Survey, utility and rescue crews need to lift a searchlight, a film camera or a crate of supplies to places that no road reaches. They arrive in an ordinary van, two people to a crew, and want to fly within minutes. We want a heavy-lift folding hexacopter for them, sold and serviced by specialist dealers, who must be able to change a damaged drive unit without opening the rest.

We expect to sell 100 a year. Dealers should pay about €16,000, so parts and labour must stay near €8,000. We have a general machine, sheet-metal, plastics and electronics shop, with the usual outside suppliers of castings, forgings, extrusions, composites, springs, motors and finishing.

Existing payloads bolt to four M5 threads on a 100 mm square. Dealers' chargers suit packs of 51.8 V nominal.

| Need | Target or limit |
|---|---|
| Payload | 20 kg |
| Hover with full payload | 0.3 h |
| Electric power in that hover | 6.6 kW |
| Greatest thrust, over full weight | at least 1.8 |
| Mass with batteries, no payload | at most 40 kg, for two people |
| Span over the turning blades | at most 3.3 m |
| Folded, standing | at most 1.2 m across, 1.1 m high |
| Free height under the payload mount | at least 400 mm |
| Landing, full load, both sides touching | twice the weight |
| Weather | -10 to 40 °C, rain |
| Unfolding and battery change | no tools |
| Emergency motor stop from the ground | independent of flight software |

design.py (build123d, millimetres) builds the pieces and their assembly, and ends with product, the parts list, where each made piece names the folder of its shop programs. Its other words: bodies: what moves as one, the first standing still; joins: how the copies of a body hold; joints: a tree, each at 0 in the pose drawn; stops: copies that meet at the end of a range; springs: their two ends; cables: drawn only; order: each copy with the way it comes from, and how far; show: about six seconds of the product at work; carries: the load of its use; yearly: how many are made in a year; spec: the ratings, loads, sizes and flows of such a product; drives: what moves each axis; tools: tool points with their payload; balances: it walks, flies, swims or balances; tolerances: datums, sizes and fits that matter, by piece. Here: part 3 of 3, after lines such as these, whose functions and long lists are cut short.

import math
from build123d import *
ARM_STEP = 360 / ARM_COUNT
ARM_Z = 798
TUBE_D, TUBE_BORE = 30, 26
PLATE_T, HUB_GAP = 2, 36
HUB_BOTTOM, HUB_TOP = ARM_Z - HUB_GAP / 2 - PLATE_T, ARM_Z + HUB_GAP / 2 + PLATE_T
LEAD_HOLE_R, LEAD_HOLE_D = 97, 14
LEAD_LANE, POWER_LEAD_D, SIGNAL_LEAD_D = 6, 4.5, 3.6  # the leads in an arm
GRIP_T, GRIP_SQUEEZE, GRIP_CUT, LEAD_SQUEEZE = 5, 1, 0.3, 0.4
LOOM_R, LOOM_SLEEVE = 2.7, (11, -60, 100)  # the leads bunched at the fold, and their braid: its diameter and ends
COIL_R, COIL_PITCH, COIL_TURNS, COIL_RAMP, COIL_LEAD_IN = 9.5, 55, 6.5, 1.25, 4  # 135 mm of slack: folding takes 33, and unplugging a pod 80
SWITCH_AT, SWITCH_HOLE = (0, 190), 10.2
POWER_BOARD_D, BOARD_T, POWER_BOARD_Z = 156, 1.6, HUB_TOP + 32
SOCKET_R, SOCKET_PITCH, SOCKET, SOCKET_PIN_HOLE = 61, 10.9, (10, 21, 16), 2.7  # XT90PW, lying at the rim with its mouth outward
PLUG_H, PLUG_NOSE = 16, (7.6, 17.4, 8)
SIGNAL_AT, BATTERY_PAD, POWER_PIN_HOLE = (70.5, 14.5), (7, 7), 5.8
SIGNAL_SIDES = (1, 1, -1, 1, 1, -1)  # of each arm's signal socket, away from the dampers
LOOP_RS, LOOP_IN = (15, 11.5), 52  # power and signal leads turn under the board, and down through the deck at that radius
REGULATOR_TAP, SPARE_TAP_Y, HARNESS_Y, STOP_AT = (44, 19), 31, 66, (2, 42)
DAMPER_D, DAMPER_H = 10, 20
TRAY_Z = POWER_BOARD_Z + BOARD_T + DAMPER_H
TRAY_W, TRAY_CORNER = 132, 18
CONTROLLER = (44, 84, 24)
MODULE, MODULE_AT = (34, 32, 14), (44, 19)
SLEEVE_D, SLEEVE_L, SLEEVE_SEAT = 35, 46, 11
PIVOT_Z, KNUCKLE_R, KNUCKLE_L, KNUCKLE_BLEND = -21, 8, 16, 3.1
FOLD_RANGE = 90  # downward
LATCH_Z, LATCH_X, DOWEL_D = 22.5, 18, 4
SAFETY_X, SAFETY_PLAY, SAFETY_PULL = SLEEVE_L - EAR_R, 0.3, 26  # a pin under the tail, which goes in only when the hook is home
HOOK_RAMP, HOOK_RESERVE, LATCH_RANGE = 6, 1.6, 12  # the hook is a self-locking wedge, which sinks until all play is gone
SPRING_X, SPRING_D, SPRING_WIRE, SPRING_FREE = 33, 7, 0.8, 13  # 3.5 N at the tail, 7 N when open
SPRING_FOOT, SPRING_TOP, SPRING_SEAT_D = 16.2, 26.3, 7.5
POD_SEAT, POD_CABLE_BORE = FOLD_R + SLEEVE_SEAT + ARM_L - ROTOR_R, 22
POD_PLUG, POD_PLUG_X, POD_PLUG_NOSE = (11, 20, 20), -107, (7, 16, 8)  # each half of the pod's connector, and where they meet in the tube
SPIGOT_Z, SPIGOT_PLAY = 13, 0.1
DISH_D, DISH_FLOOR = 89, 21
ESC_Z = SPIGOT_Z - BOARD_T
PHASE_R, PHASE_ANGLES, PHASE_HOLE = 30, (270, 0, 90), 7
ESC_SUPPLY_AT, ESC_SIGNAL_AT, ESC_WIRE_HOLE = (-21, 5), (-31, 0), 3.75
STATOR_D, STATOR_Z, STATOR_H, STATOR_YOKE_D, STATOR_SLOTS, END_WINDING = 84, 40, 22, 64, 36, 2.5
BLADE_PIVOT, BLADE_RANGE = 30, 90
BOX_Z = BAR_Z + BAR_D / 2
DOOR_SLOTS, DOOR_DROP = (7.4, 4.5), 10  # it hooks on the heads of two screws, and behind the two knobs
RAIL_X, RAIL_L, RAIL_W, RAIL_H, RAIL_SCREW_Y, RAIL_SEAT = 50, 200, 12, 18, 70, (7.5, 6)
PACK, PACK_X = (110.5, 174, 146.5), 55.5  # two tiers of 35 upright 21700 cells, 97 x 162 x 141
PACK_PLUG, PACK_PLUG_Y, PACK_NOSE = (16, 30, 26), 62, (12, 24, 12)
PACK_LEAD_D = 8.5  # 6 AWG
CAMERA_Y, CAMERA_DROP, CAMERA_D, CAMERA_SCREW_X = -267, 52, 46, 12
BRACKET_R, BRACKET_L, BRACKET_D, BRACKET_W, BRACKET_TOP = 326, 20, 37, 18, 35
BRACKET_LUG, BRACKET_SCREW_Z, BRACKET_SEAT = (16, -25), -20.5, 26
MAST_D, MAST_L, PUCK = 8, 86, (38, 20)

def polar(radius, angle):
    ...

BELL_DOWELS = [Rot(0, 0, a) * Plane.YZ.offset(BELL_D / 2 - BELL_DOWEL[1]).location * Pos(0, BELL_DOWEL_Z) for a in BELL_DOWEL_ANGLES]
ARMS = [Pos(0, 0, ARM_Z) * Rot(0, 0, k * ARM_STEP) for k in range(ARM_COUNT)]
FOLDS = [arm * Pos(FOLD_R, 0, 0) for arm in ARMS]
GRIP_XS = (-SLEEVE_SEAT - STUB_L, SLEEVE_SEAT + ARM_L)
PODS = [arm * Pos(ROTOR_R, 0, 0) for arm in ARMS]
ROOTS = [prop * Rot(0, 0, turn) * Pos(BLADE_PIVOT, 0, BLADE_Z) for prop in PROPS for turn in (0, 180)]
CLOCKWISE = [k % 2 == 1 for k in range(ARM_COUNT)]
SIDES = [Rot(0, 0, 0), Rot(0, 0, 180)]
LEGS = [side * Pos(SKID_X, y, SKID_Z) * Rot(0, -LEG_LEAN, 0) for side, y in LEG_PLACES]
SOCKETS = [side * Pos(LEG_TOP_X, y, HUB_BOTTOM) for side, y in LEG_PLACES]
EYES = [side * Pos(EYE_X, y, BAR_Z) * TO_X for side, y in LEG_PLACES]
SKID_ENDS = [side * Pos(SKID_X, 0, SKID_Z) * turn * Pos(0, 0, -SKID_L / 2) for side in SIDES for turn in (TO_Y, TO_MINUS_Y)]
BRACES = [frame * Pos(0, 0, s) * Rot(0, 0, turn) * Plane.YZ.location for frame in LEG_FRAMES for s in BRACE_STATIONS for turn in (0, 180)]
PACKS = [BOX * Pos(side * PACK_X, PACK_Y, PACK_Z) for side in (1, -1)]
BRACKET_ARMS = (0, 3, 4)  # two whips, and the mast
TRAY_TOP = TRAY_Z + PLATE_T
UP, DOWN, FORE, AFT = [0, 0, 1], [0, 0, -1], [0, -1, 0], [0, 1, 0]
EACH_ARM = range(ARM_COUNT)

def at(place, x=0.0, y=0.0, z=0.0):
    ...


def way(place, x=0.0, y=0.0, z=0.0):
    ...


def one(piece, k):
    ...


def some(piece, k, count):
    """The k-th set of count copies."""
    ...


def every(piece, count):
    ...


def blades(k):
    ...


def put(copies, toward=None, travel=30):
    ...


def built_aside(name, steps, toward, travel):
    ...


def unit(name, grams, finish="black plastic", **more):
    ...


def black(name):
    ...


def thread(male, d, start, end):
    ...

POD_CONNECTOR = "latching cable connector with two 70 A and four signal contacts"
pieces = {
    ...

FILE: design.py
    "Safety pin": unit("ball lock pin 4 x 18 with 60 mm cord", 5, "blackened steel", material="stainless steel 420"),
    "Pod plug": unit(POD_CONNECTOR, 10), "Pod socket": unit(POD_CONNECTOR, 10),
    "Battery": unit("lithium battery pack 14S5P of 45 A 21700 cells, 51.8 V 22 Ah 210 A, with handle, protection board, fuse and thermistor", 5500),
    "Battery plug": unit("anti-spark battery plug with two 8 mm contacts, 210 A", 30),
    "Arm socket": unit("angled board socket XT90PW 90 A", 10, "yellow plastic"),
    "Arm plug": unit("cable plug XT90 90 A", 9, "yellow plastic"),
    "Flight controller": unit("flight controller with three inertial sensors and barometer, 5 V 3 W", 100),
    "Control radio": unit("control and video radio 2.4 GHz, 5 V 6 W", 45),
    "Telemetry radio": unit("radio modem 900 MHz with a remote switch output, 5 V 3 W", 30),
    "Avionics regulator": unit("dual DC-DC converter 100 V to 5 V 3 A, each half with its own input", 35),
    "Payload regulator": unit("DC-DC converter 100 V to 12 V 5 A with fuse", 40),
    "Satellite receiver": unit("GNSS receiver with compass, 5 V 0.5 W", 30),
    "Whip antenna": unit("whip antenna with SMA elbow", 8),
    "Camera": unit("ball camera 12 V 3 W", 90, threads=[thread(False, 3, (x, 0, 0), (x, 0, -8)) for x in (-CAMERA_SCREW_X, CAMERA_SCREW_X)]),
    "Arming switch": unit("latching push button switch 10 mm, 24 V 1 A", 6, threads=[{"male": True, "d": 10, "pitch": 0.75, "from": [0, 0, 0], "to": [0, 0, -10]}]),
    "Switch nut": {"bought": "ISO4035 M10x0.75"},
    "Damper": unit("rubber vibration mount 10 x 20 M3", 4, "black rubber", material="rubber", threads=[thread(True, 3, (0, 0, 0), (0, 0, -8)), thread(False, 3, (0, 0, DAMPER_H), (0, 0, DAMPER_H - 7))]),
    "Deck grommet": unit("push-in grommet 14", 0.4, "black rubber", material="rubber"),
    "Battery grommet": unit("open grommet 70, groove 2", 7, "black rubber", material="rubber"),
    "Camera grommet": unit("push-in grommet 8", 0.2, "black rubber", material="rubber"),
    "Phase grommet": unit("push-in grommet 7", 0.2, "black rubber", material="silicone"),
    "Door knob": unit("knurled knob 30 with stud M4 x 6", 9, threads=[thread(True, 4, (0, 0, 0), (0, 0, -6))]),

    "Clamp bolt": black("ISO4762 M4x30"), "Deck screw": black("ISO7380 M4x8"), "Belly screw": black("ISO7380 M4x8"),
    "Rim standoff": {"bought": f"STANDOFF M3x{HUB_GAP + PLATE_T}", "finish": "dark grey paint"}, "Rim screw": black("ISO7380 M3x8"),
    "Canopy nut": {"bought": "CLINCH M3"}, "Canopy screw": {"bought": "ISO7380 M3x8", "finish": "stainless steel"},
    "Board standoff": {"bought": f"STANDOFF M3x{POWER_BOARD_Z - HUB_TOP + PLATE_T:.0f}"}, "Tray screw": black("ISO7380 M3x8"),
    "Fork screw": {"bought": "ISO4762 M4x16", "finish": "stainless steel"}, "Tongue screw": {"bought": "ISO4762 M4x16", "finish": "stainless steel"},
    "Blade screw": {"bought": "ISO7380 M4x22", "finish": "stainless steel"}, "Eye screw": black("ISO4762 M3x12"),
    "Root key screw": black("ISO7380 M3x8"), "Pod key screw": black("ISO4762 M4x10"),
    "Pod clamp screw": black("ISO4762 M5x20"), "Heat sink screw": black("ISO4762 M3x10"), "Motor screw": black("ISO4762 M3x25"),
    "Controller screw": black("ISO7380 M3x5"), "Retainer screw": black("ISO7380 M5x12"), "Propeller screw": black("ISO7380 M4x30"),
    "Socket screw": black("ISO7380 M4x10"), "Leg clamp screw": black("ISO7380 M4x20"), "Brace screw": black("ISO7380 M4x20"),
    "Box rivet": black("RIVET 3x3"), "Tab nut": {"bought": "CLINCH M4"}, "Tab screw": black("ISO7380 M4x6"),
    "Panel nut": {"bought": "CLINCH M4"}, "Panel screw": black("ISO7380 M4x6"), "Door nut": {"bought": "CLINCH M4"}, "Door screw": black("ISO4762 M4x6"),
    "Rail nut": {"bought": "CLINCH M4"}, "Rail screw": black("ISO4762 M4x16"),
    "Camera plate nut": {"bought": "CLINCH M3"}, "Camera plate screw": black("ISO7380 M3x6"), "Camera screw": {"bought": "ISO7380 M3x8", "finish": "stainless steel"},
    "Bracket screw": black("TAPPING 2.9x16"),
}
MODULES = ["Flight controller-1", "Control radio-1", "Telemetry radio-1", "Avionics regulator-1", "Payload regulator-1"]

bodies, joints, stops, springs, drives, joins = {"frame": ["Lower plate-1"]}, [], [], [], [], []

for k, fold, pod in zip(EACH_ARM, FOLDS, PODS):
    n, sets = k + 1, lambda counts: [copy for piece, count in counts.items() for copy in some(piece, k, count)]
    bodies[f"arm {n}"] = sets({"Fold tongue": 1, "Fold bush": 1, "Fold washer": 2, "Tongue screw": 2, "Latch pin": 1, "Latch spring": 1, "Arm tube": 1, "Pod plug": 1, "Pod socket": 1, "Plug cushion": 1,
                               "Pod housing": 1, "Pod clamp screw": 2, "Pod key screw": 1, "Heat sink": 1, "Heat sink screw": 2, "Motor base": 1, "Pod seal": 1, "Motor screw": 4, "Thermal pad": 1,
                               "Speed controller": 1, "Controller screw": 3, "Phase grommet": 3, "Stator carrier": 1, "Stator": 1, "Bearing outer ring": 2}) + [one(piece, 2 * k + 1) for piece in ("Cable grip", "Key dowel")]
    bodies[f"latch {n}"], bodies[f"safety {n}"] = [one("Latch lever", k)], [one("Safety pin", k)]
    bodies[f"rotor {n}"] = sets({"Rotor shaft": 1, "Bearing inner ring": 2, "Wave spring": 1, "Shaft retainer": 1, "Retainer screw": 1, "Bell cap": 1, "Magnet ring": 1, "Bell dowel": 3, "Magnet set": 1,
                                 "Blade yoke": 1, "Blade strap": 1, "Propeller screw": 4, "Blade pivot": 2, "Blade screw": 2, "Friction washer": 4, "Disc spring": 2})
    unpinned = {f"safety {n}": SAFETY_PULL}
    joints += [
        {"name": f"fold {n}", "type": "hinge", "on": "frame", "moves": f"arm {n}", "at": at(fold, z=PIVOT_Z), "axis": way(fold, y=1), "range": [0, FOLD_RANGE],
         "after": {**unpinned, f"latch {n}": LATCH_RANGE}, "holds_by": [one("Latch lever", k), one("Catch pin", k)]},
        {"name": f"latch {n}", "type": "hinge", "on": f"arm {n}", "moves": f"latch {n}", "at": at(fold, LATCH_X, 0, LATCH_Z), "axis": way(fold, y=1), "range": [0, LATCH_RANGE], "after": unpinned},
        {"name": f"safety {n}", "type": "slide", "on": f"arm {n}", "moves": f"safety {n}", "at": at(fold, SAFETY_X, 0, LATCH_Z), "axis": way(fold, y=-1), "range": [0, SAFETY_PULL], "comes_out": True},
        {"name": f"rotor {n}", "type": "hinge", "on": f"arm {n}", "moves": f"rotor {n}", "at": at(pod, z=STATOR_Z), "axis": DOWN if CLOCKWISE[k] else UP},
    ]
    stops += [{"joint": f"fold {n}", "at": end, "between": [one("Fold tongue", k), one("Fold fork", k)]} for end in (0, FOLD_RANGE)]
    stops += [{"joint": f"latch {n}", "at": 0, "between": [one("Latch lever", k), one("Catch pin", k)]},
              {"joint": f"latch {n}", "at": LATCH_RANGE, "between": [one("Latch lever", k), one("Arm tube", k)]},
              {"joint": f"safety {n}", "at": 0, "between": [one("Safety pin", k), one("Fold tongue", k)]}]
    for side, copy, eye_bush, root, washer_under in zip("ab", blades(k), some("Blade bush", k, 2), ROOTS[2 * k:], some("Friction washer", k, 4)[::2]):
        name = f"blade {n}{side}"
        bodies[name] = [copy, eye_bush]
        joins.append([eye_bush, copy, "glue"])
        joints.append({"name": name, "type": "hinge", "on": f"rotor {n}", "moves": name, "at": at(root), "axis": UP if side == "a" else DOWN, "range": [-BLADE_RANGE, BLADE_RANGE], "holds_by": [washer_under, copy]})  # pressed by the disc spring
        stops += [{"joint": name, "at": end, "between": [copy, one("Blade yoke", k)]} for end in (-BLADE_RANGE, BLADE_RANGE)]
    springs.append({"copy": one("Latch spring", k), "from": [f"arm {n}", at(fold, SPRING_X, 0, SPRING_FOOT)], "to": [f"latch {n}", at(fold, SPRING_X, 0, SPRING_TOP)]})
    # Direct drive at 0.095 N m per ampere: 47 A of phase current rated, 115 A peak, 4000 rpm.
    drives.append({"joint": f"rotor {n}", "by": [one("Stator", k), one("Magnet set", k)], "rated": 4.5, "peak": 11, "speed": 24000, "brake": False})
    joins += [[one(a, k), one(b, k), how] for a, b, how in (
        ("Stub tube", "Fold fork", "glue"), ("Arm tube", "Fold tongue", "glue"), ("Fold fork", "Stub tube", "clamp"), ("Fold tongue", "Arm tube", "clamp"),  # drawn tight on the wet glue
        ("Fold bush", "Fold tongue", "press"), ("Catch pin", "Fold fork", "press"), ("Latch pin", "Fold tongue", "press"),
        ("Pod housing", "Arm tube", "clamp"), ("Stator carrier", "Motor base", "glue"), ("Stator", "Stator carrier", "glue"),
        ("Rotor shaft", "Bell cap", "press"), ("Magnet ring", "Bell cap", "press"), ("Magnet set", "Magnet ring", "glue"), ("Root clamp", "Stub tube", "clamp"),
        ("Plug cushion", "Arm tube", "press"), ("Pod socket", "Plug cushion", "press"))]
    joins += [[copy, one(half, k), "press"] for copy, half in zip(some("Key dowel", k, 2), ("Fold fork", "Fold tongue"))]
    joins += [[copy, one("Bell cap", k), "press"] for copy in some("Bell dowel", k, 3)]
    joins.append([one("Thermal pad", k), one("Motor base", k), "glue"])  # it sticks by its own tack, and the board squeezes it
    joins.append([one("Arm plug", k), one("Arm socket", k), "press"])  # a plug, held by its sprung contacts
    joins += [[copy, one("Motor base", k), "press"] for copy in some("Bearing outer ring", k, 2) + some("Phase grommet", k, 3)]
    joins += [[copy, one(into, k), "glue"] for screw_name, count, into in (("Retainer screw", 1, "Rotor shaft"), ("Propeller screw", 4, "Bell cap"), ("Blade screw", 2, "Blade yoke"))
              for copy in some(screw_name, k, count)]  # thread locker, as half of the rotors turn against their screws
    joins.append([one("Bearing inner ring", 2 * k), one("Rotor shaft", k), "press"])  # a light fit, against the retainer; the upper ring slides under its spring
    joins += [[copy, one(tube, k), "press"] for copy, tube in zip(some("Cable grip", k, 2), ("Stub tube", "Pod housing"))]
    joins.append([one("Arm socket", k), "Power board-1", "solder"])
joins += [[copy, "Upper plate-1", "press"] for copy in every("Rim standoff", 12) + every("Canopy nut", 12) + every("Board standoff", 4) + every("Deck grommet", 6)]  # the nuts and standoffs clinch the sheet
joins += [[copy, "Lower plate-1", "press"] for copy in every("Camera plate nut", 2) + ["Battery grommet-1"]] + [["Camera grommet-1", "Camera plate-1", "press"]]
joins += [[copy, "Avionics tray-1", "glue"] for copy in MODULES]  # on foam tape
for k in range(4):
    side = k // 2
    joins += [[one("Leg", k), one("Leg socket", k), "clamp"], [one("Leg", k), one("Skid tee", k), "glue"], [one("Skid", side), one("Skid tee", k), "glue"],
              [one("Leg", k), one("Bar eye", k), "clamp"], [one("Cross bar", k % 2), one("Bar eye", k), "glue"],
              [one("Skid sleeve", k), one("Skid", side), "press"], [one("Skid plug", k), one("Skid", side), "press"],
              [one("Tab nut", k), one("Box side", side), "press"], [one("Door nut", k), one("Box side", side), "press"],
              [one("Panel nut", k), "Box end-1", "press"], [one("Rail nut", k), "Box floor-1", "press"]]
    joins += [[copy, one("Leg", k), "clamp"] for copy in some("Brace half", side, 4)]
for k in range(2):
    joins += [[copy, seat, "glue"] for copy, seat in zip(some("Battery guide", k, 4), 2 * ["Box floor-1"] + 2 * [one("Box side", k)])]
    joins += [[one("Battery pad", k), "Box end-1", "glue"], [one("Whip antenna", k), one("Antenna bracket", k), "glue"]]
    joins.append([one("Battery plug", k), one("Battery", k), "press"])  # a plug, held by its sprung contacts
joins += [[one("Antenna bracket", n), one("Stub tube", k), "clamp"] for n, k in enumerate(BRACKET_ARMS)]
joins += [["Mast-1", "Antenna bracket-3", "glue"], ["Satellite receiver-1", "Mast-1", "glue"]]


def stub_steps(k):
    out = way(ARMS[k], x=1)
    steps = [put(one("Stub tube", k)), put(one("Cable grip", 2 * k), way(ARMS[k], x=-1), 10)]
    if k in BRACKET_ARMS:
        n = BRACKET_ARMS.index(k)
        steps += [put(one("Antenna bracket", n), out, 70), put(one("Bracket screw", n), way(ARMS[k], y=-1), 20)]
    return steps + [put(one("Fold fork", k), out, 45), put(one("Key dowel", 2 * k), UP, 15), put(some("Fork screw", k, 2), UP, 20), put(one("Catch pin", k), way(ARMS[k], y=-1), 20)]


def motor_steps(k):
    bearing = lambda n: [one("Bearing outer ring", 2 * k + n), one("Bearing inner ring", 2 * k + n)]
    bell = [put(one("Bell cap", k)), put(one("Rotor shaft", k), UP, 60), put(one("Magnet ring", k), DOWN, 50),
            *[put(copy, way(PODS[k] * place, z=1), 10) for copy, place in zip(some("Bell dowel", k, 3), BELL_DOWELS)], put(one("Magnet set", k), DOWN, 45)]
    return [put(one("Motor base", k)), put(bearing(0), DOWN, 25), put(bearing(1), UP, 15), put(some("Phase grommet", k, 3), UP, 20),
            put(one("Stator carrier", k), UP, 30), put(one("Stator", k), UP, 30), put(one("Wave spring", k), UP, 15), *built_aside(f"bell {k + 1}", bell, UP, 50),
            put(one("Shaft retainer", k), DOWN, 15), put(one("Retainer screw", k), DOWN, 25), put(one("Thermal pad", k), DOWN, 10),
            put(one("Speed controller", k), DOWN, 15), put(some("Controller screw", k, 3), DOWN, 12), put(one("Pod seal", k), DOWN, 15)]


def pod_steps(k):
    """On the bench. The controller's pigtail and its socket go out through the neck as the motor is lowered; the grip is then shut round the leads."""
    return [put(one("Pod housing", k)), *built_aside(f"motor {k + 1}", motor_steps(k), UP, 40), put(some("Motor screw", k, 4), DOWN),
            put(one("Cable grip", 2 * k + 1), way(ARMS[k], x=-1), 45), put(one("Heat sink", k), UP), put(some("Heat sink screw", k, 2), UP, 40)]


def arm_steps(k):
    out, left, right = way(ARMS[k], x=1), way(ARMS[k], y=1), way(ARMS[k], y=-1)
    tongue = [put(one("Fold tongue", k)), put(one("Fold bush", k), left, 30), put(one("Fold washer", 2 * k), right, 25), put(one("Fold washer", 2 * k + 1), left, 25)]
    connector = [put([one("Pod plug", k), one("Pod socket", k)]), put(one("Plug cushion", k), out, 20)]
    return [*built_aside(f"tongue {k + 1}", tongue, out, 30), put(one("Fold pin", k), right, 45), put(one("Fold spring washer", k), left, 20), put(one("Fold nut", k), left, 20),
            put(one("Arm tube", k), out, 45), put(one("Key dowel", 2 * k + 1), UP, 15), put(some("Tongue screw", k, 2), UP, 20),
            put(one("Latch spring", k), UP, 15), put(one("Latch lever", k), UP, 15), put(one("Latch pin", k), right, 25), put(one("Safety pin", k), right, 30),
            *built_aside(f"connector {k + 1}", connector, out, 85), *built_aside(f"pod {k + 1}", pod_steps(k), out, 45), put(one("Pod key screw", k), right, 35), put(some("Pod clamp screw", k, 2), right, 45)]


def leg_steps(k):
    return [put(one("Leg", k), way(LEGS[k], z=-1), 330), put(some("Leg clamp screw", k, 2), way(SOCKETS[k], y=-1), 25), put(one("Skid tee", k), way(LEGS[k], z=-1), 30)]


def box_side_steps(k):
    inward, guides = way(SIDES[k], x=-1), some("Battery guide", k, 4)
    return [put(one("Box side", k)), put(some("Tab nut", k, 2), DOWN, 10), put(some("Door nut", k, 2), inward, 10), put(guides[2], inward, 15), put(guides[3], DOWN, 15)]


order = [put("Lower plate-1"), put("Battery grommet-1", UP, 10), put(every("Leg socket", 4), DOWN), put(every("Socket screw", 16), UP, 15), put("Arming switch-1", DOWN), put("Switch nut-1", UP), put(every("Camera plate nut", 2), UP, 10)]
order += built_aside("camera", [put("Camera plate-1"), put("Camera grommet-1", UP, 10), put("Camera-1", DOWN), put(every("Camera screw", 2), UP, 12)], DOWN, 20)
order += [put(every("Camera plate screw", 2), DOWN, 12), put(every("Root clamp", 6), UP), put(every("Belly screw", 48), DOWN, 12)]
order += built_aside("deck", [put("Upper plate-1"), put(every("Rim standoff", 12), UP, 45), put(every("Canopy nut", 12), DOWN, 10), put(every("Board standoff", 4), DOWN, 40),
                              put(every("Deck grommet", 6), UP, 10)], UP, 50)
order += [put(every("Deck screw", 24), UP, 12), put(every("Rim screw", 12), DOWN, 12)]
order += [step for k in EACH_ARM for step in built_aside(f"stub {k + 1}", stub_steps(k), way(ARMS[k], x=1), 165)]
order += [put(every("Root key screw", 6), UP, 15), put(every("Clamp bolt", 24), UP, 35)]
box_steps = [put("Box floor-1"), put(every("Rail nut", 4), UP, 10), put([copy for k in range(2) for copy in some("Battery guide", k, 4)[:2]], UP, 15)]
for k in range(2):
    box_steps += [*built_aside(f"box side {k + 1}", box_side_steps(k), way(SIDES[k], x=1), 80), put(some("Box rivet", k, 3), way(SIDES[k], x=1), 10)]
front_panel = [put("Box end-1"), *[put(some("Panel nut", k, 2), way(SIDES[k], x=-1), 10) for k in range(2)], put(every("Battery pad", 2), AFT, 15)]
box_steps += [*built_aside("front panel", front_panel, FORE, 30), *[put([*some("Panel screw", k, 2), one("Door screw", k)], way(SIDES[k], x=1), 10) for k in range(2)]]
order += [*built_aside("box", box_steps, DOWN, 30), put(every("Tab screw", 4), UP, 50)]
for k in range(2):
    eyes = [put(one("Cross bar", k)), put(one("Bar eye", k), way(SIDES[0], x=1), 25), put(one("Bar eye", k + 2), way(SIDES[1], x=1), 25)]
    order += [*leg_steps(k)[:2], *built_aside(f"cross bar {k + 1}", eyes, way(LEGS[k], z=-1), 540), leg_steps(k)[2], *leg_steps(k + 2)]
    order += [put(one("Eye screw", n), way(EYES[n], y=-1), 20) for n in (k, k + 2)]
for k in range(2):
    order += [put(one("Skid", k), FORE, 440)]
    order += [put(one(piece, n), way(SKID_ENDS[n], z=-1), travel) for n in (2 * k, 2 * k + 1) for piece, travel in (("Skid sleeve", 145), ("Skid plug", 20))]
    halves, screws = some("Brace half", k, 4), some("Brace screw", k, 8)
    order += [put(halves[n::2], way(BRACES[4 * k + n], z=1), 20) for n in range(2)]
    order += [put(screws[2 * n:2 * n + 2] + screws[2 * n + 4:2 * n + 6], way(BRACES[4 * k + n], z=1), 25) for n in range(2)]
order += [put(every("Payload rail", 2), DOWN), put(every("Rail screw", 4), DOWN, 25)]
order += [step for k in EACH_ARM for step in arm_steps(k)]
order += built_aside("power board", [put("Power board-1"), put(every("Arm socket", 6), UP, 10)], UP, 40)
order += [put(one("Arm plug", k), way(ARMS[k], x=1), 15) for k in EACH_ARM]
order += [put(every("Damper", 4), UP, 15), put("Avionics tray-1", UP), put(every("Tray screw", 4), UP, 12), put(MODULES, UP)]
order += [put("Canopy-1", UP, 140), put(every("Canopy screw", 12), UP, 15), put([*every("Whip antenna", 2), "Mast-1"], UP, 20), put("Satellite receiver-1", UP, 20)]
washers = every("Friction washer", 24)
order += [put(every("Blade yoke", 6), UP, 20), put(every("Blade pivot", 12), UP, 15), put(washers[::2], UP, 15)]
for n, copy in enumerate(c for k in EACH_ARM for c in blades(k)):
    order += built_aside(f"bushed blade {n + 1}", [put(copy), put(one("Blade bush", n), UP, 15)], UP, 20)
order += [put(washers[1::2], UP, 15), put(every("Disc spring", 12), UP, 15), put(every("Blade strap", 6), UP, 15), put(every("Propeller screw", 24), UP), put(every("Blade screw", 12), UP)]
order += [put(every("Battery", 2), AFT, 200), {"put": ["Box door-1"], "path": [[0, 0, DOOR_DROP], [0, 40, 0]]}, *[put(one("Door knob", k), way(SIDES[k], x=1), 10) for k in range(2)]]
order += [put(every("Battery plug", 2), UP, 20)]


def cable(d, colour, *points, cover="rubber"):
    """Each point: body, frame, place in that frame, direction in that frame."""
    return {"d": d, "finish": f"{colour} {cover}", "through": [[body, at(place, *spot), way(place, *heading)] for body, place, spot, heading in points]}


def u_turn(x, lanes, z, radius, side):
    """Half a circle downward from (x, z), bulging outward (side 1) or inward."""
    first, last = lanes
    return [((x, first, z), (side, 0, 0)), ((x + side * radius, (first + last) / 2, z - radius), DOWN), ((x, last, z - 2 * radius), (-side, 0, 0))]


def coil(angle):
    """One lead's slack, wound round the arm's axis from that angle, by quarter turns; it widens smoothly from the bunch at both ends."""
    quarters, points = round(4 * COIL_TURNS), []
    for n in range(quarters + 1):
        t, turn = min(n / 4, (quarters - n) / 4, COIL_RAMP) / COIL_RAMP, angle + 90 * n
        radius = LOOM_R + (COIL_R - LOOM_R) * t * t * (3 - 2 * t)
        widening = math.copysign((COIL_R - LOOM_R) * 6 * t * (1 - t) / COIL_RAMP, quarters / 2 - n)
        across = Vector(*polar(math.tau * radius * (t > 0), turn + 90)) + Vector(*polar(widening, turn))
        lead_in = COIL_LEAD_IN * ((n == quarters) - (n == 0))
        points.append(((LOOM_SLEEVE[2] + n * COIL_PITCH / 4 + lead_in, *polar(radius, turn)), (COIL_PITCH, across.X, across.Y)))
    return points


def arm_lead(k, d, colour, start, loop, lane, angle):
    """From the power board's rim, under the board and down into the stub; bunched through the fold, and coiled along the arm to the pod's plug."""
    arm, out, inner, (x, y, z), turn_x = f"arm {k + 1}", (1, 0, 0), GRIP_XS[0], start, SOCKET_R + SOCKET[2] + PLUG_H
    hub = [(start, out)] * (x < turn_x) + u_turn(turn_x, (y, y), z, loop, 1) + u_turn(LOOP_IN, (lane, lane), z - 2 * loop, z / 2 - loop, -1)
    stub = [(inner - 2, lane, 0), (inner + GRIP_T + 2, lane, 0), *[(along, *polar(LOOM_R, angle)) for along in (LOOM_SLEEVE[1], -SLEEVE_SEAT - 4)]]
    return cable(d, colour, *[("frame", ARMS[k], *point) for point in hub], *[("frame", FOLDS[k], spot, out) for spot in stub], (arm, FOLDS[k], (SLEEVE_SEAT + 4, *polar(LOOM_R, angle)), out),
                 *[(arm, FOLDS[k], *point) for point in coil(angle)], (arm, PODS[k], (POD_PLUG_X - POD_PLUG[2], -lane, 0), out))


def pigtail(k, d, colour, lane, end):
    """From the pod's socket through its grip, and in one bend up to the speed controller."""
    bend = max(3 * d + 0.5, ESC_Z)
    rise = math.acos(1 - ESC_Z / bend)
    level = [(POD_PLUG_X + POD_PLUG[2], lane, 0), (POD_SEAT, lane, 0), (POD_SEAT + GRIP_T, lane, 0), (end[0] - bend * math.sin(rise), end[1], 0)]
    return cable(d, colour, *[(f"arm {k + 1}", PODS[k], spot, (1, 0, 0)) for spot in level], (f"arm {k + 1}", PODS[k], (*end, ESC_Z), (math.cos(rise), 0, math.sin(rise))))


def hub_lead(d, colour, *points):
    return cable(d, colour, *[("frame", Pos(), spot, heading) for spot, heading in points])


def twin(d, apart, *points):
    """A red and a black core side by side, apart along that vector."""
    return [hub_lead(d, colour, *[([v + side * a * d / 2 for v, a in zip(spot, apart)], heading) for spot, heading in points]) for colour, side in (("red", -1), ("black", 1))]


def aerial_lead(k, d, down, hole_angle, aside, end, end_heading):
    """Down by those points (x, z) of a bracket and out of its slot, along the top of its stub, in between the plates, and up through the deck to the tray."""
    side, inward, deck = 1 if (hole_angle - k * ARM_STEP) % 360 < 180 else -1, (-1, 0, 0), Rot(0, 0, hole_angle)
    (last_x, last_z), bend = down[-1], 3 * d + 0.5
    down = [("frame", ARMS[k], (BRACKET_R + x, 0, z), DOWN) for x, z in down]
    along = [("frame", ARMS[k], spot, heading) for spot, heading in (
        ((BRACKET_R + last_x - bend, 0, last_z - bend), inward), ((290, 0, TUBE_D / 2 + d / 2), inward),
        ((268, side * 5, TUBE_D / 2 + d / 2), (-1, side * 0.6, 0)), ((228, side * 32, 8), inward), ((190, side * 34, 2), inward))]
    up = [("frame", deck, spot, heading) for spot, heading in (((LEAD_HOLE_R + 20, aside, ARM_Z - 4), inward), ((LEAD_HOLE_R, aside, HUB_TOP), UP), ((LEAD_HOLE_R - 3, aside, TRAY_Z - 8), UP))]
    return cable(d, "black", *down, *along, *up, ("frame", Pos(), end, end_heading))


# Rails and what hangs on them:
#   51.8 V (42 to 58.8), 130 A in hover, at most 420 A for a short climb: both batteries, by their anti-spark plugs and 6 AWG leads, to the power board.
#   Those plugs are the isolator: they stand in the open above the door, go in last and come out first, by hand.
#   Each motor: its speed controller in the pod, by an 80 A fuse, an XT90 plug, a 10 AWG pair and the pod's connector (21 A in hover; the controller limits it to 70 A), then three phase leads.
#   Each controller's throttle, telemetry and stop: flight controller, harness to the power board, signal lead through the arm, optocouplers. A controller stops its motor when the signal ends.
#   5 V 3 A: avionics regulator, each half on its own fuse and plug, for the flight controller, which feeds both radios and the satellite receiver.
# 12 V 5 A: payload regulator, fused on the power board, for the camera, with 50 W to spare for a payload, which brings its own lead.
#   Stop line: the arming switch or, from afar, the telemetry radio's switch output turns off the gate supply of all six controllers, past all software on board. There are no brakes, encoders or fans.
# A module's data cores run with its supply pair, and the small leads end in keyed plugs; neither is drawn
cables = []
board_top, module_top, controller_top = POWER_BOARD_Z + BOARD_T, TRAY_TOP + MODULE[2], TRAY_TOP + CONTROLLER[2]
for k in EACH_ARM:
    arm, out, (_, sleeve_start, sleeve_end) = f"arm {k + 1}", (1, 0, 0), LOOM_SLEEVE
    for colour, side in (("red", 1), ("black", -1)):  # the coil's last half turn changes their sides
        plug_tail = (SOCKET_R + SOCKET[2] + PLUG_H, side * SOCKET_PITCH / 2, board_top + SOCKET[0] / 2 - ARM_Z)
        cables += [arm_lead(k, POWER_LEAD_D, colour, plug_tail, LOOP_RS[0], side * LEAD_LANE, 90 - side * 120), pigtail(k, POWER_LEAD_D, colour, -side * LEAD_LANE, (ESC_SUPPLY_AT[0], -side * ESC_SUPPLY_AT[1]))]
    cables += [arm_lead(k, SIGNAL_LEAD_D, "white", (SIGNAL_AT[0] + 2, SIGNAL_SIDES[k] * SIGNAL_AT[1], board_top + 2 - ARM_Z), LOOP_RS[1], 0, 90), pigtail(k, SIGNAL_LEAD_D, "white", 0, ESC_SIGNAL_AT)]
    cables += [cable(POWER_LEAD_D, "black", *[(arm, PODS[k], (*polar(r, a), z), UP) for r, z in ((PHASE_R, SPIGOT_Z), (PHASE_R, DISH_FLOOR + 2), (PHASE_R + 3.5, STATOR_Z))]) for a in PHASE_ANGLES]
    # A braid guards the leads in the fold. A shock cord, tied from its end through the coil to the plug, draws them back into the arm as it is spread.
    cables.append(cable(LOOM_SLEEVE[0], "black", *[("frame" if x < 0 else arm, FOLDS[k], (x, 0, 0), out) for x in (sleeve_start, -SLEEVE_SEAT - 4, SLEEVE_SEAT + 4, sleeve_end)], cover="fabric"))
    cables.append(cable(2, "black", (arm, FOLDS[k], (sleeve_end, 0, 0), out), (arm, PODS[k], (POD_PLUG_X - POD_PLUG[2], 0, 3), out), cover="fabric"))
module_z, module_edge = TRAY_TOP + MODULE[2] / 2, MODULE_AT[0] + MODULE[0] / 2


def tap_lead(d, side, y):
    """From a plug on the power board, round the tray's edge, to the module above it."""
    return twin(d, AFT, ((side * REGULATOR_TAP[0], y, board_top), UP), ((side * (TRAY_W / 2 - 2), y, TRAY_Z - 7), (side, 0, 0)),
                ((side * (TRAY_W / 2 + 8), y, TRAY_Z + 2), UP), ((side * module_edge, y, module_z + 4), (-side, 0, 0)))


for side, pack_place in zip((1, -1), PACKS):
    for colour, pole in (("red", -1), ("black", 1)):  # minus lies toward +y, in both plugs and on the board
        in_plug = [("frame", pack_place, (0, PACK_PLUG_Y + pole * BATTERY_PAD[1], PACK[2] + z), UP) for z in (-PACK_NOSE[2], PACK_PLUG[2])]
        cables.append(cable(PACK_LEAD_D, colour, *in_plug, *[("frame", Pos(), (side * BATTERY_PAD[0], pole * BATTERY_PAD[1], z), UP) for z in (ARM_Z + 4, POWER_BOARD_Z)]))
    cables += tap_lead(2.5, side, REGULATOR_TAP[1])
    for y in (-MODULE_AT[1], MODULE_AT[1])[:1 + (side > 0)]:  # both radios, and the avionics regulator
        cables += twin(1.6, AFT, ((side * MODULE_AT[0], y, module_top), UP), ((side * 32, y, controller_top + 12), (-side, 0, 0)), ((side * 16, y, controller_top), DOWN))
cables += tap_lead(2.5, 1, SPARE_TAP_Y) + tap_lead(1.4, -1, -REGULATOR_TAP[1])  # the avionics regulator's second half, and the radio's stop
rear, front = CONTROLLER[1] / 2, -CONTROLLER[1] / 2
cables += twin(1.4, (1, 0, 0), ((*SWITCH_AT, HUB_BOTTOM + 19), UP), ((0, SWITCH_AT[1] - 16, ARM_Z + 9), FORE), ((0, LEAD_HOLE_R + 20, ARM_Z), FORE), ((0, LEAD_HOLE_R, HUB_TOP), UP),
               ((12, HARNESS_Y + 6, board_top + 14), FORE), ((*STOP_AT, board_top), DOWN))
camera_way = lambda x, y: [((x, CAMERA_Y + y, HUB_BOTTOM - PLATE_T), UP), ((x, CAMERA_Y + 14, HUB_BOTTOM + 9 - y), AFT), ((x, -LEAD_HOLE_R - 20, ARM_Z - 4 - y), AFT), ((x - 1.5, y - LEAD_HOLE_R, HUB_TOP), UP)]
cables += twin(2, (1, 0, 0), *camera_way(0, -0.7), ((-6, 6 - LEAD_HOLE_R, TRAY_Z + 14), UP), ((-26, -50, TRAY_TOP + 42), (-0.4, 1, 0)), ((-MODULE_AT[0], MODULE_AT[1] - 6, module_top), DOWN))
cables += [
    hub_lead(1.6, "black", *camera_way(0, 1.3), ((16, 12 - LEAD_HOLE_R, TRAY_Z - 4), (1, 0.6, 1.4)), ((MODULE_AT[0], -MODULE_AT[1] - MODULE[1] / 2, module_z), AFT)),  # video
    hub_lead(4, "grey", ((0, HARNESS_Y, board_top), (0, 1, 1)), ((0, TRAY_W / 2 + 10, TRAY_Z), UP), ((0, TRAY_W / 2 - 4, module_z + 5), FORE), ((0, rear, module_z + 5), FORE)),
    aerial_lead(0, 2, [(0, BRACKET_SEAT)], 330, 0, (module_edge, -MODULE_AT[1] - 8, module_z), (-1, 0.3, 0)),
    aerial_lead(3, 2, [(0, BRACKET_SEAT)], 210, 0, (-module_edge, -MODULE_AT[1] - 8, module_z), (1, 0.3, 0)),
    aerial_lead(4, 3, [(-10, BRACKET_SEAT + MAST_L - 6), (-5.7, BRACKET_SEAT + MAST_L - 30), (-5.7, BRACKET_SEAT + 2)], 270, 3, (8, front, module_z + 5), AFT),  # six cores, down the outside of the mast
]

all_of = lambda joint, value: {f"{joint} {k + 1}": value for k in EACH_ARM}
stowed = lambda angle: {f"blade {k + 1}{side}": angle for k in EACH_ARM for side in "ab"}
product = {
    "name": "Heavy-lift folding hexacopter",
    "yearly": 100,
    "pieces": pieces,
    "bodies": bodies,
    "joins": joins,
    "joints": joints,
    "stops": stops,
    "springs": springs,
    "drives": drives,
    "tools": [{"on": "Payload rail-1", "at": [0, 0, BOX_Z - RAIL_H], "payload_kg": 20}],
    "carries": [{"on": every("Payload rail", 2), "newtons": 200}],
    "balances": True,
    "tolerances": {"together": [["Magnet ring", "Bell cap"]]},
    "cables": cables,
    "order": order,
    "show": [
        {"move": {**all_of("safety", SAFETY_PULL), **stowed(BLADE_RANGE)}, "seconds": 0.7},
        {"move": all_of("latch", LATCH_RANGE), "seconds": 0.3},
        {"move": all_of("fold", FOLD_RANGE), "seconds": 1.2},
        {"move": all_of("fold", 0), "seconds": 1.2},
        {"move": all_of("latch", 0), "seconds": 0.3},
        {"move": {**all_of("safety", 0), **stowed(0)}, "seconds": 0.7},
        {"move": all_of("rotor", 1800), "seconds": 3, "steady": True},
    ],
    "spec": {"grams": 32000, "volts": 51.8, "watts": 6600, "run_hours": 0.3, "loads": [{"on": "Blade yoke-1", "newtons": 185, "way": UP}]},
}
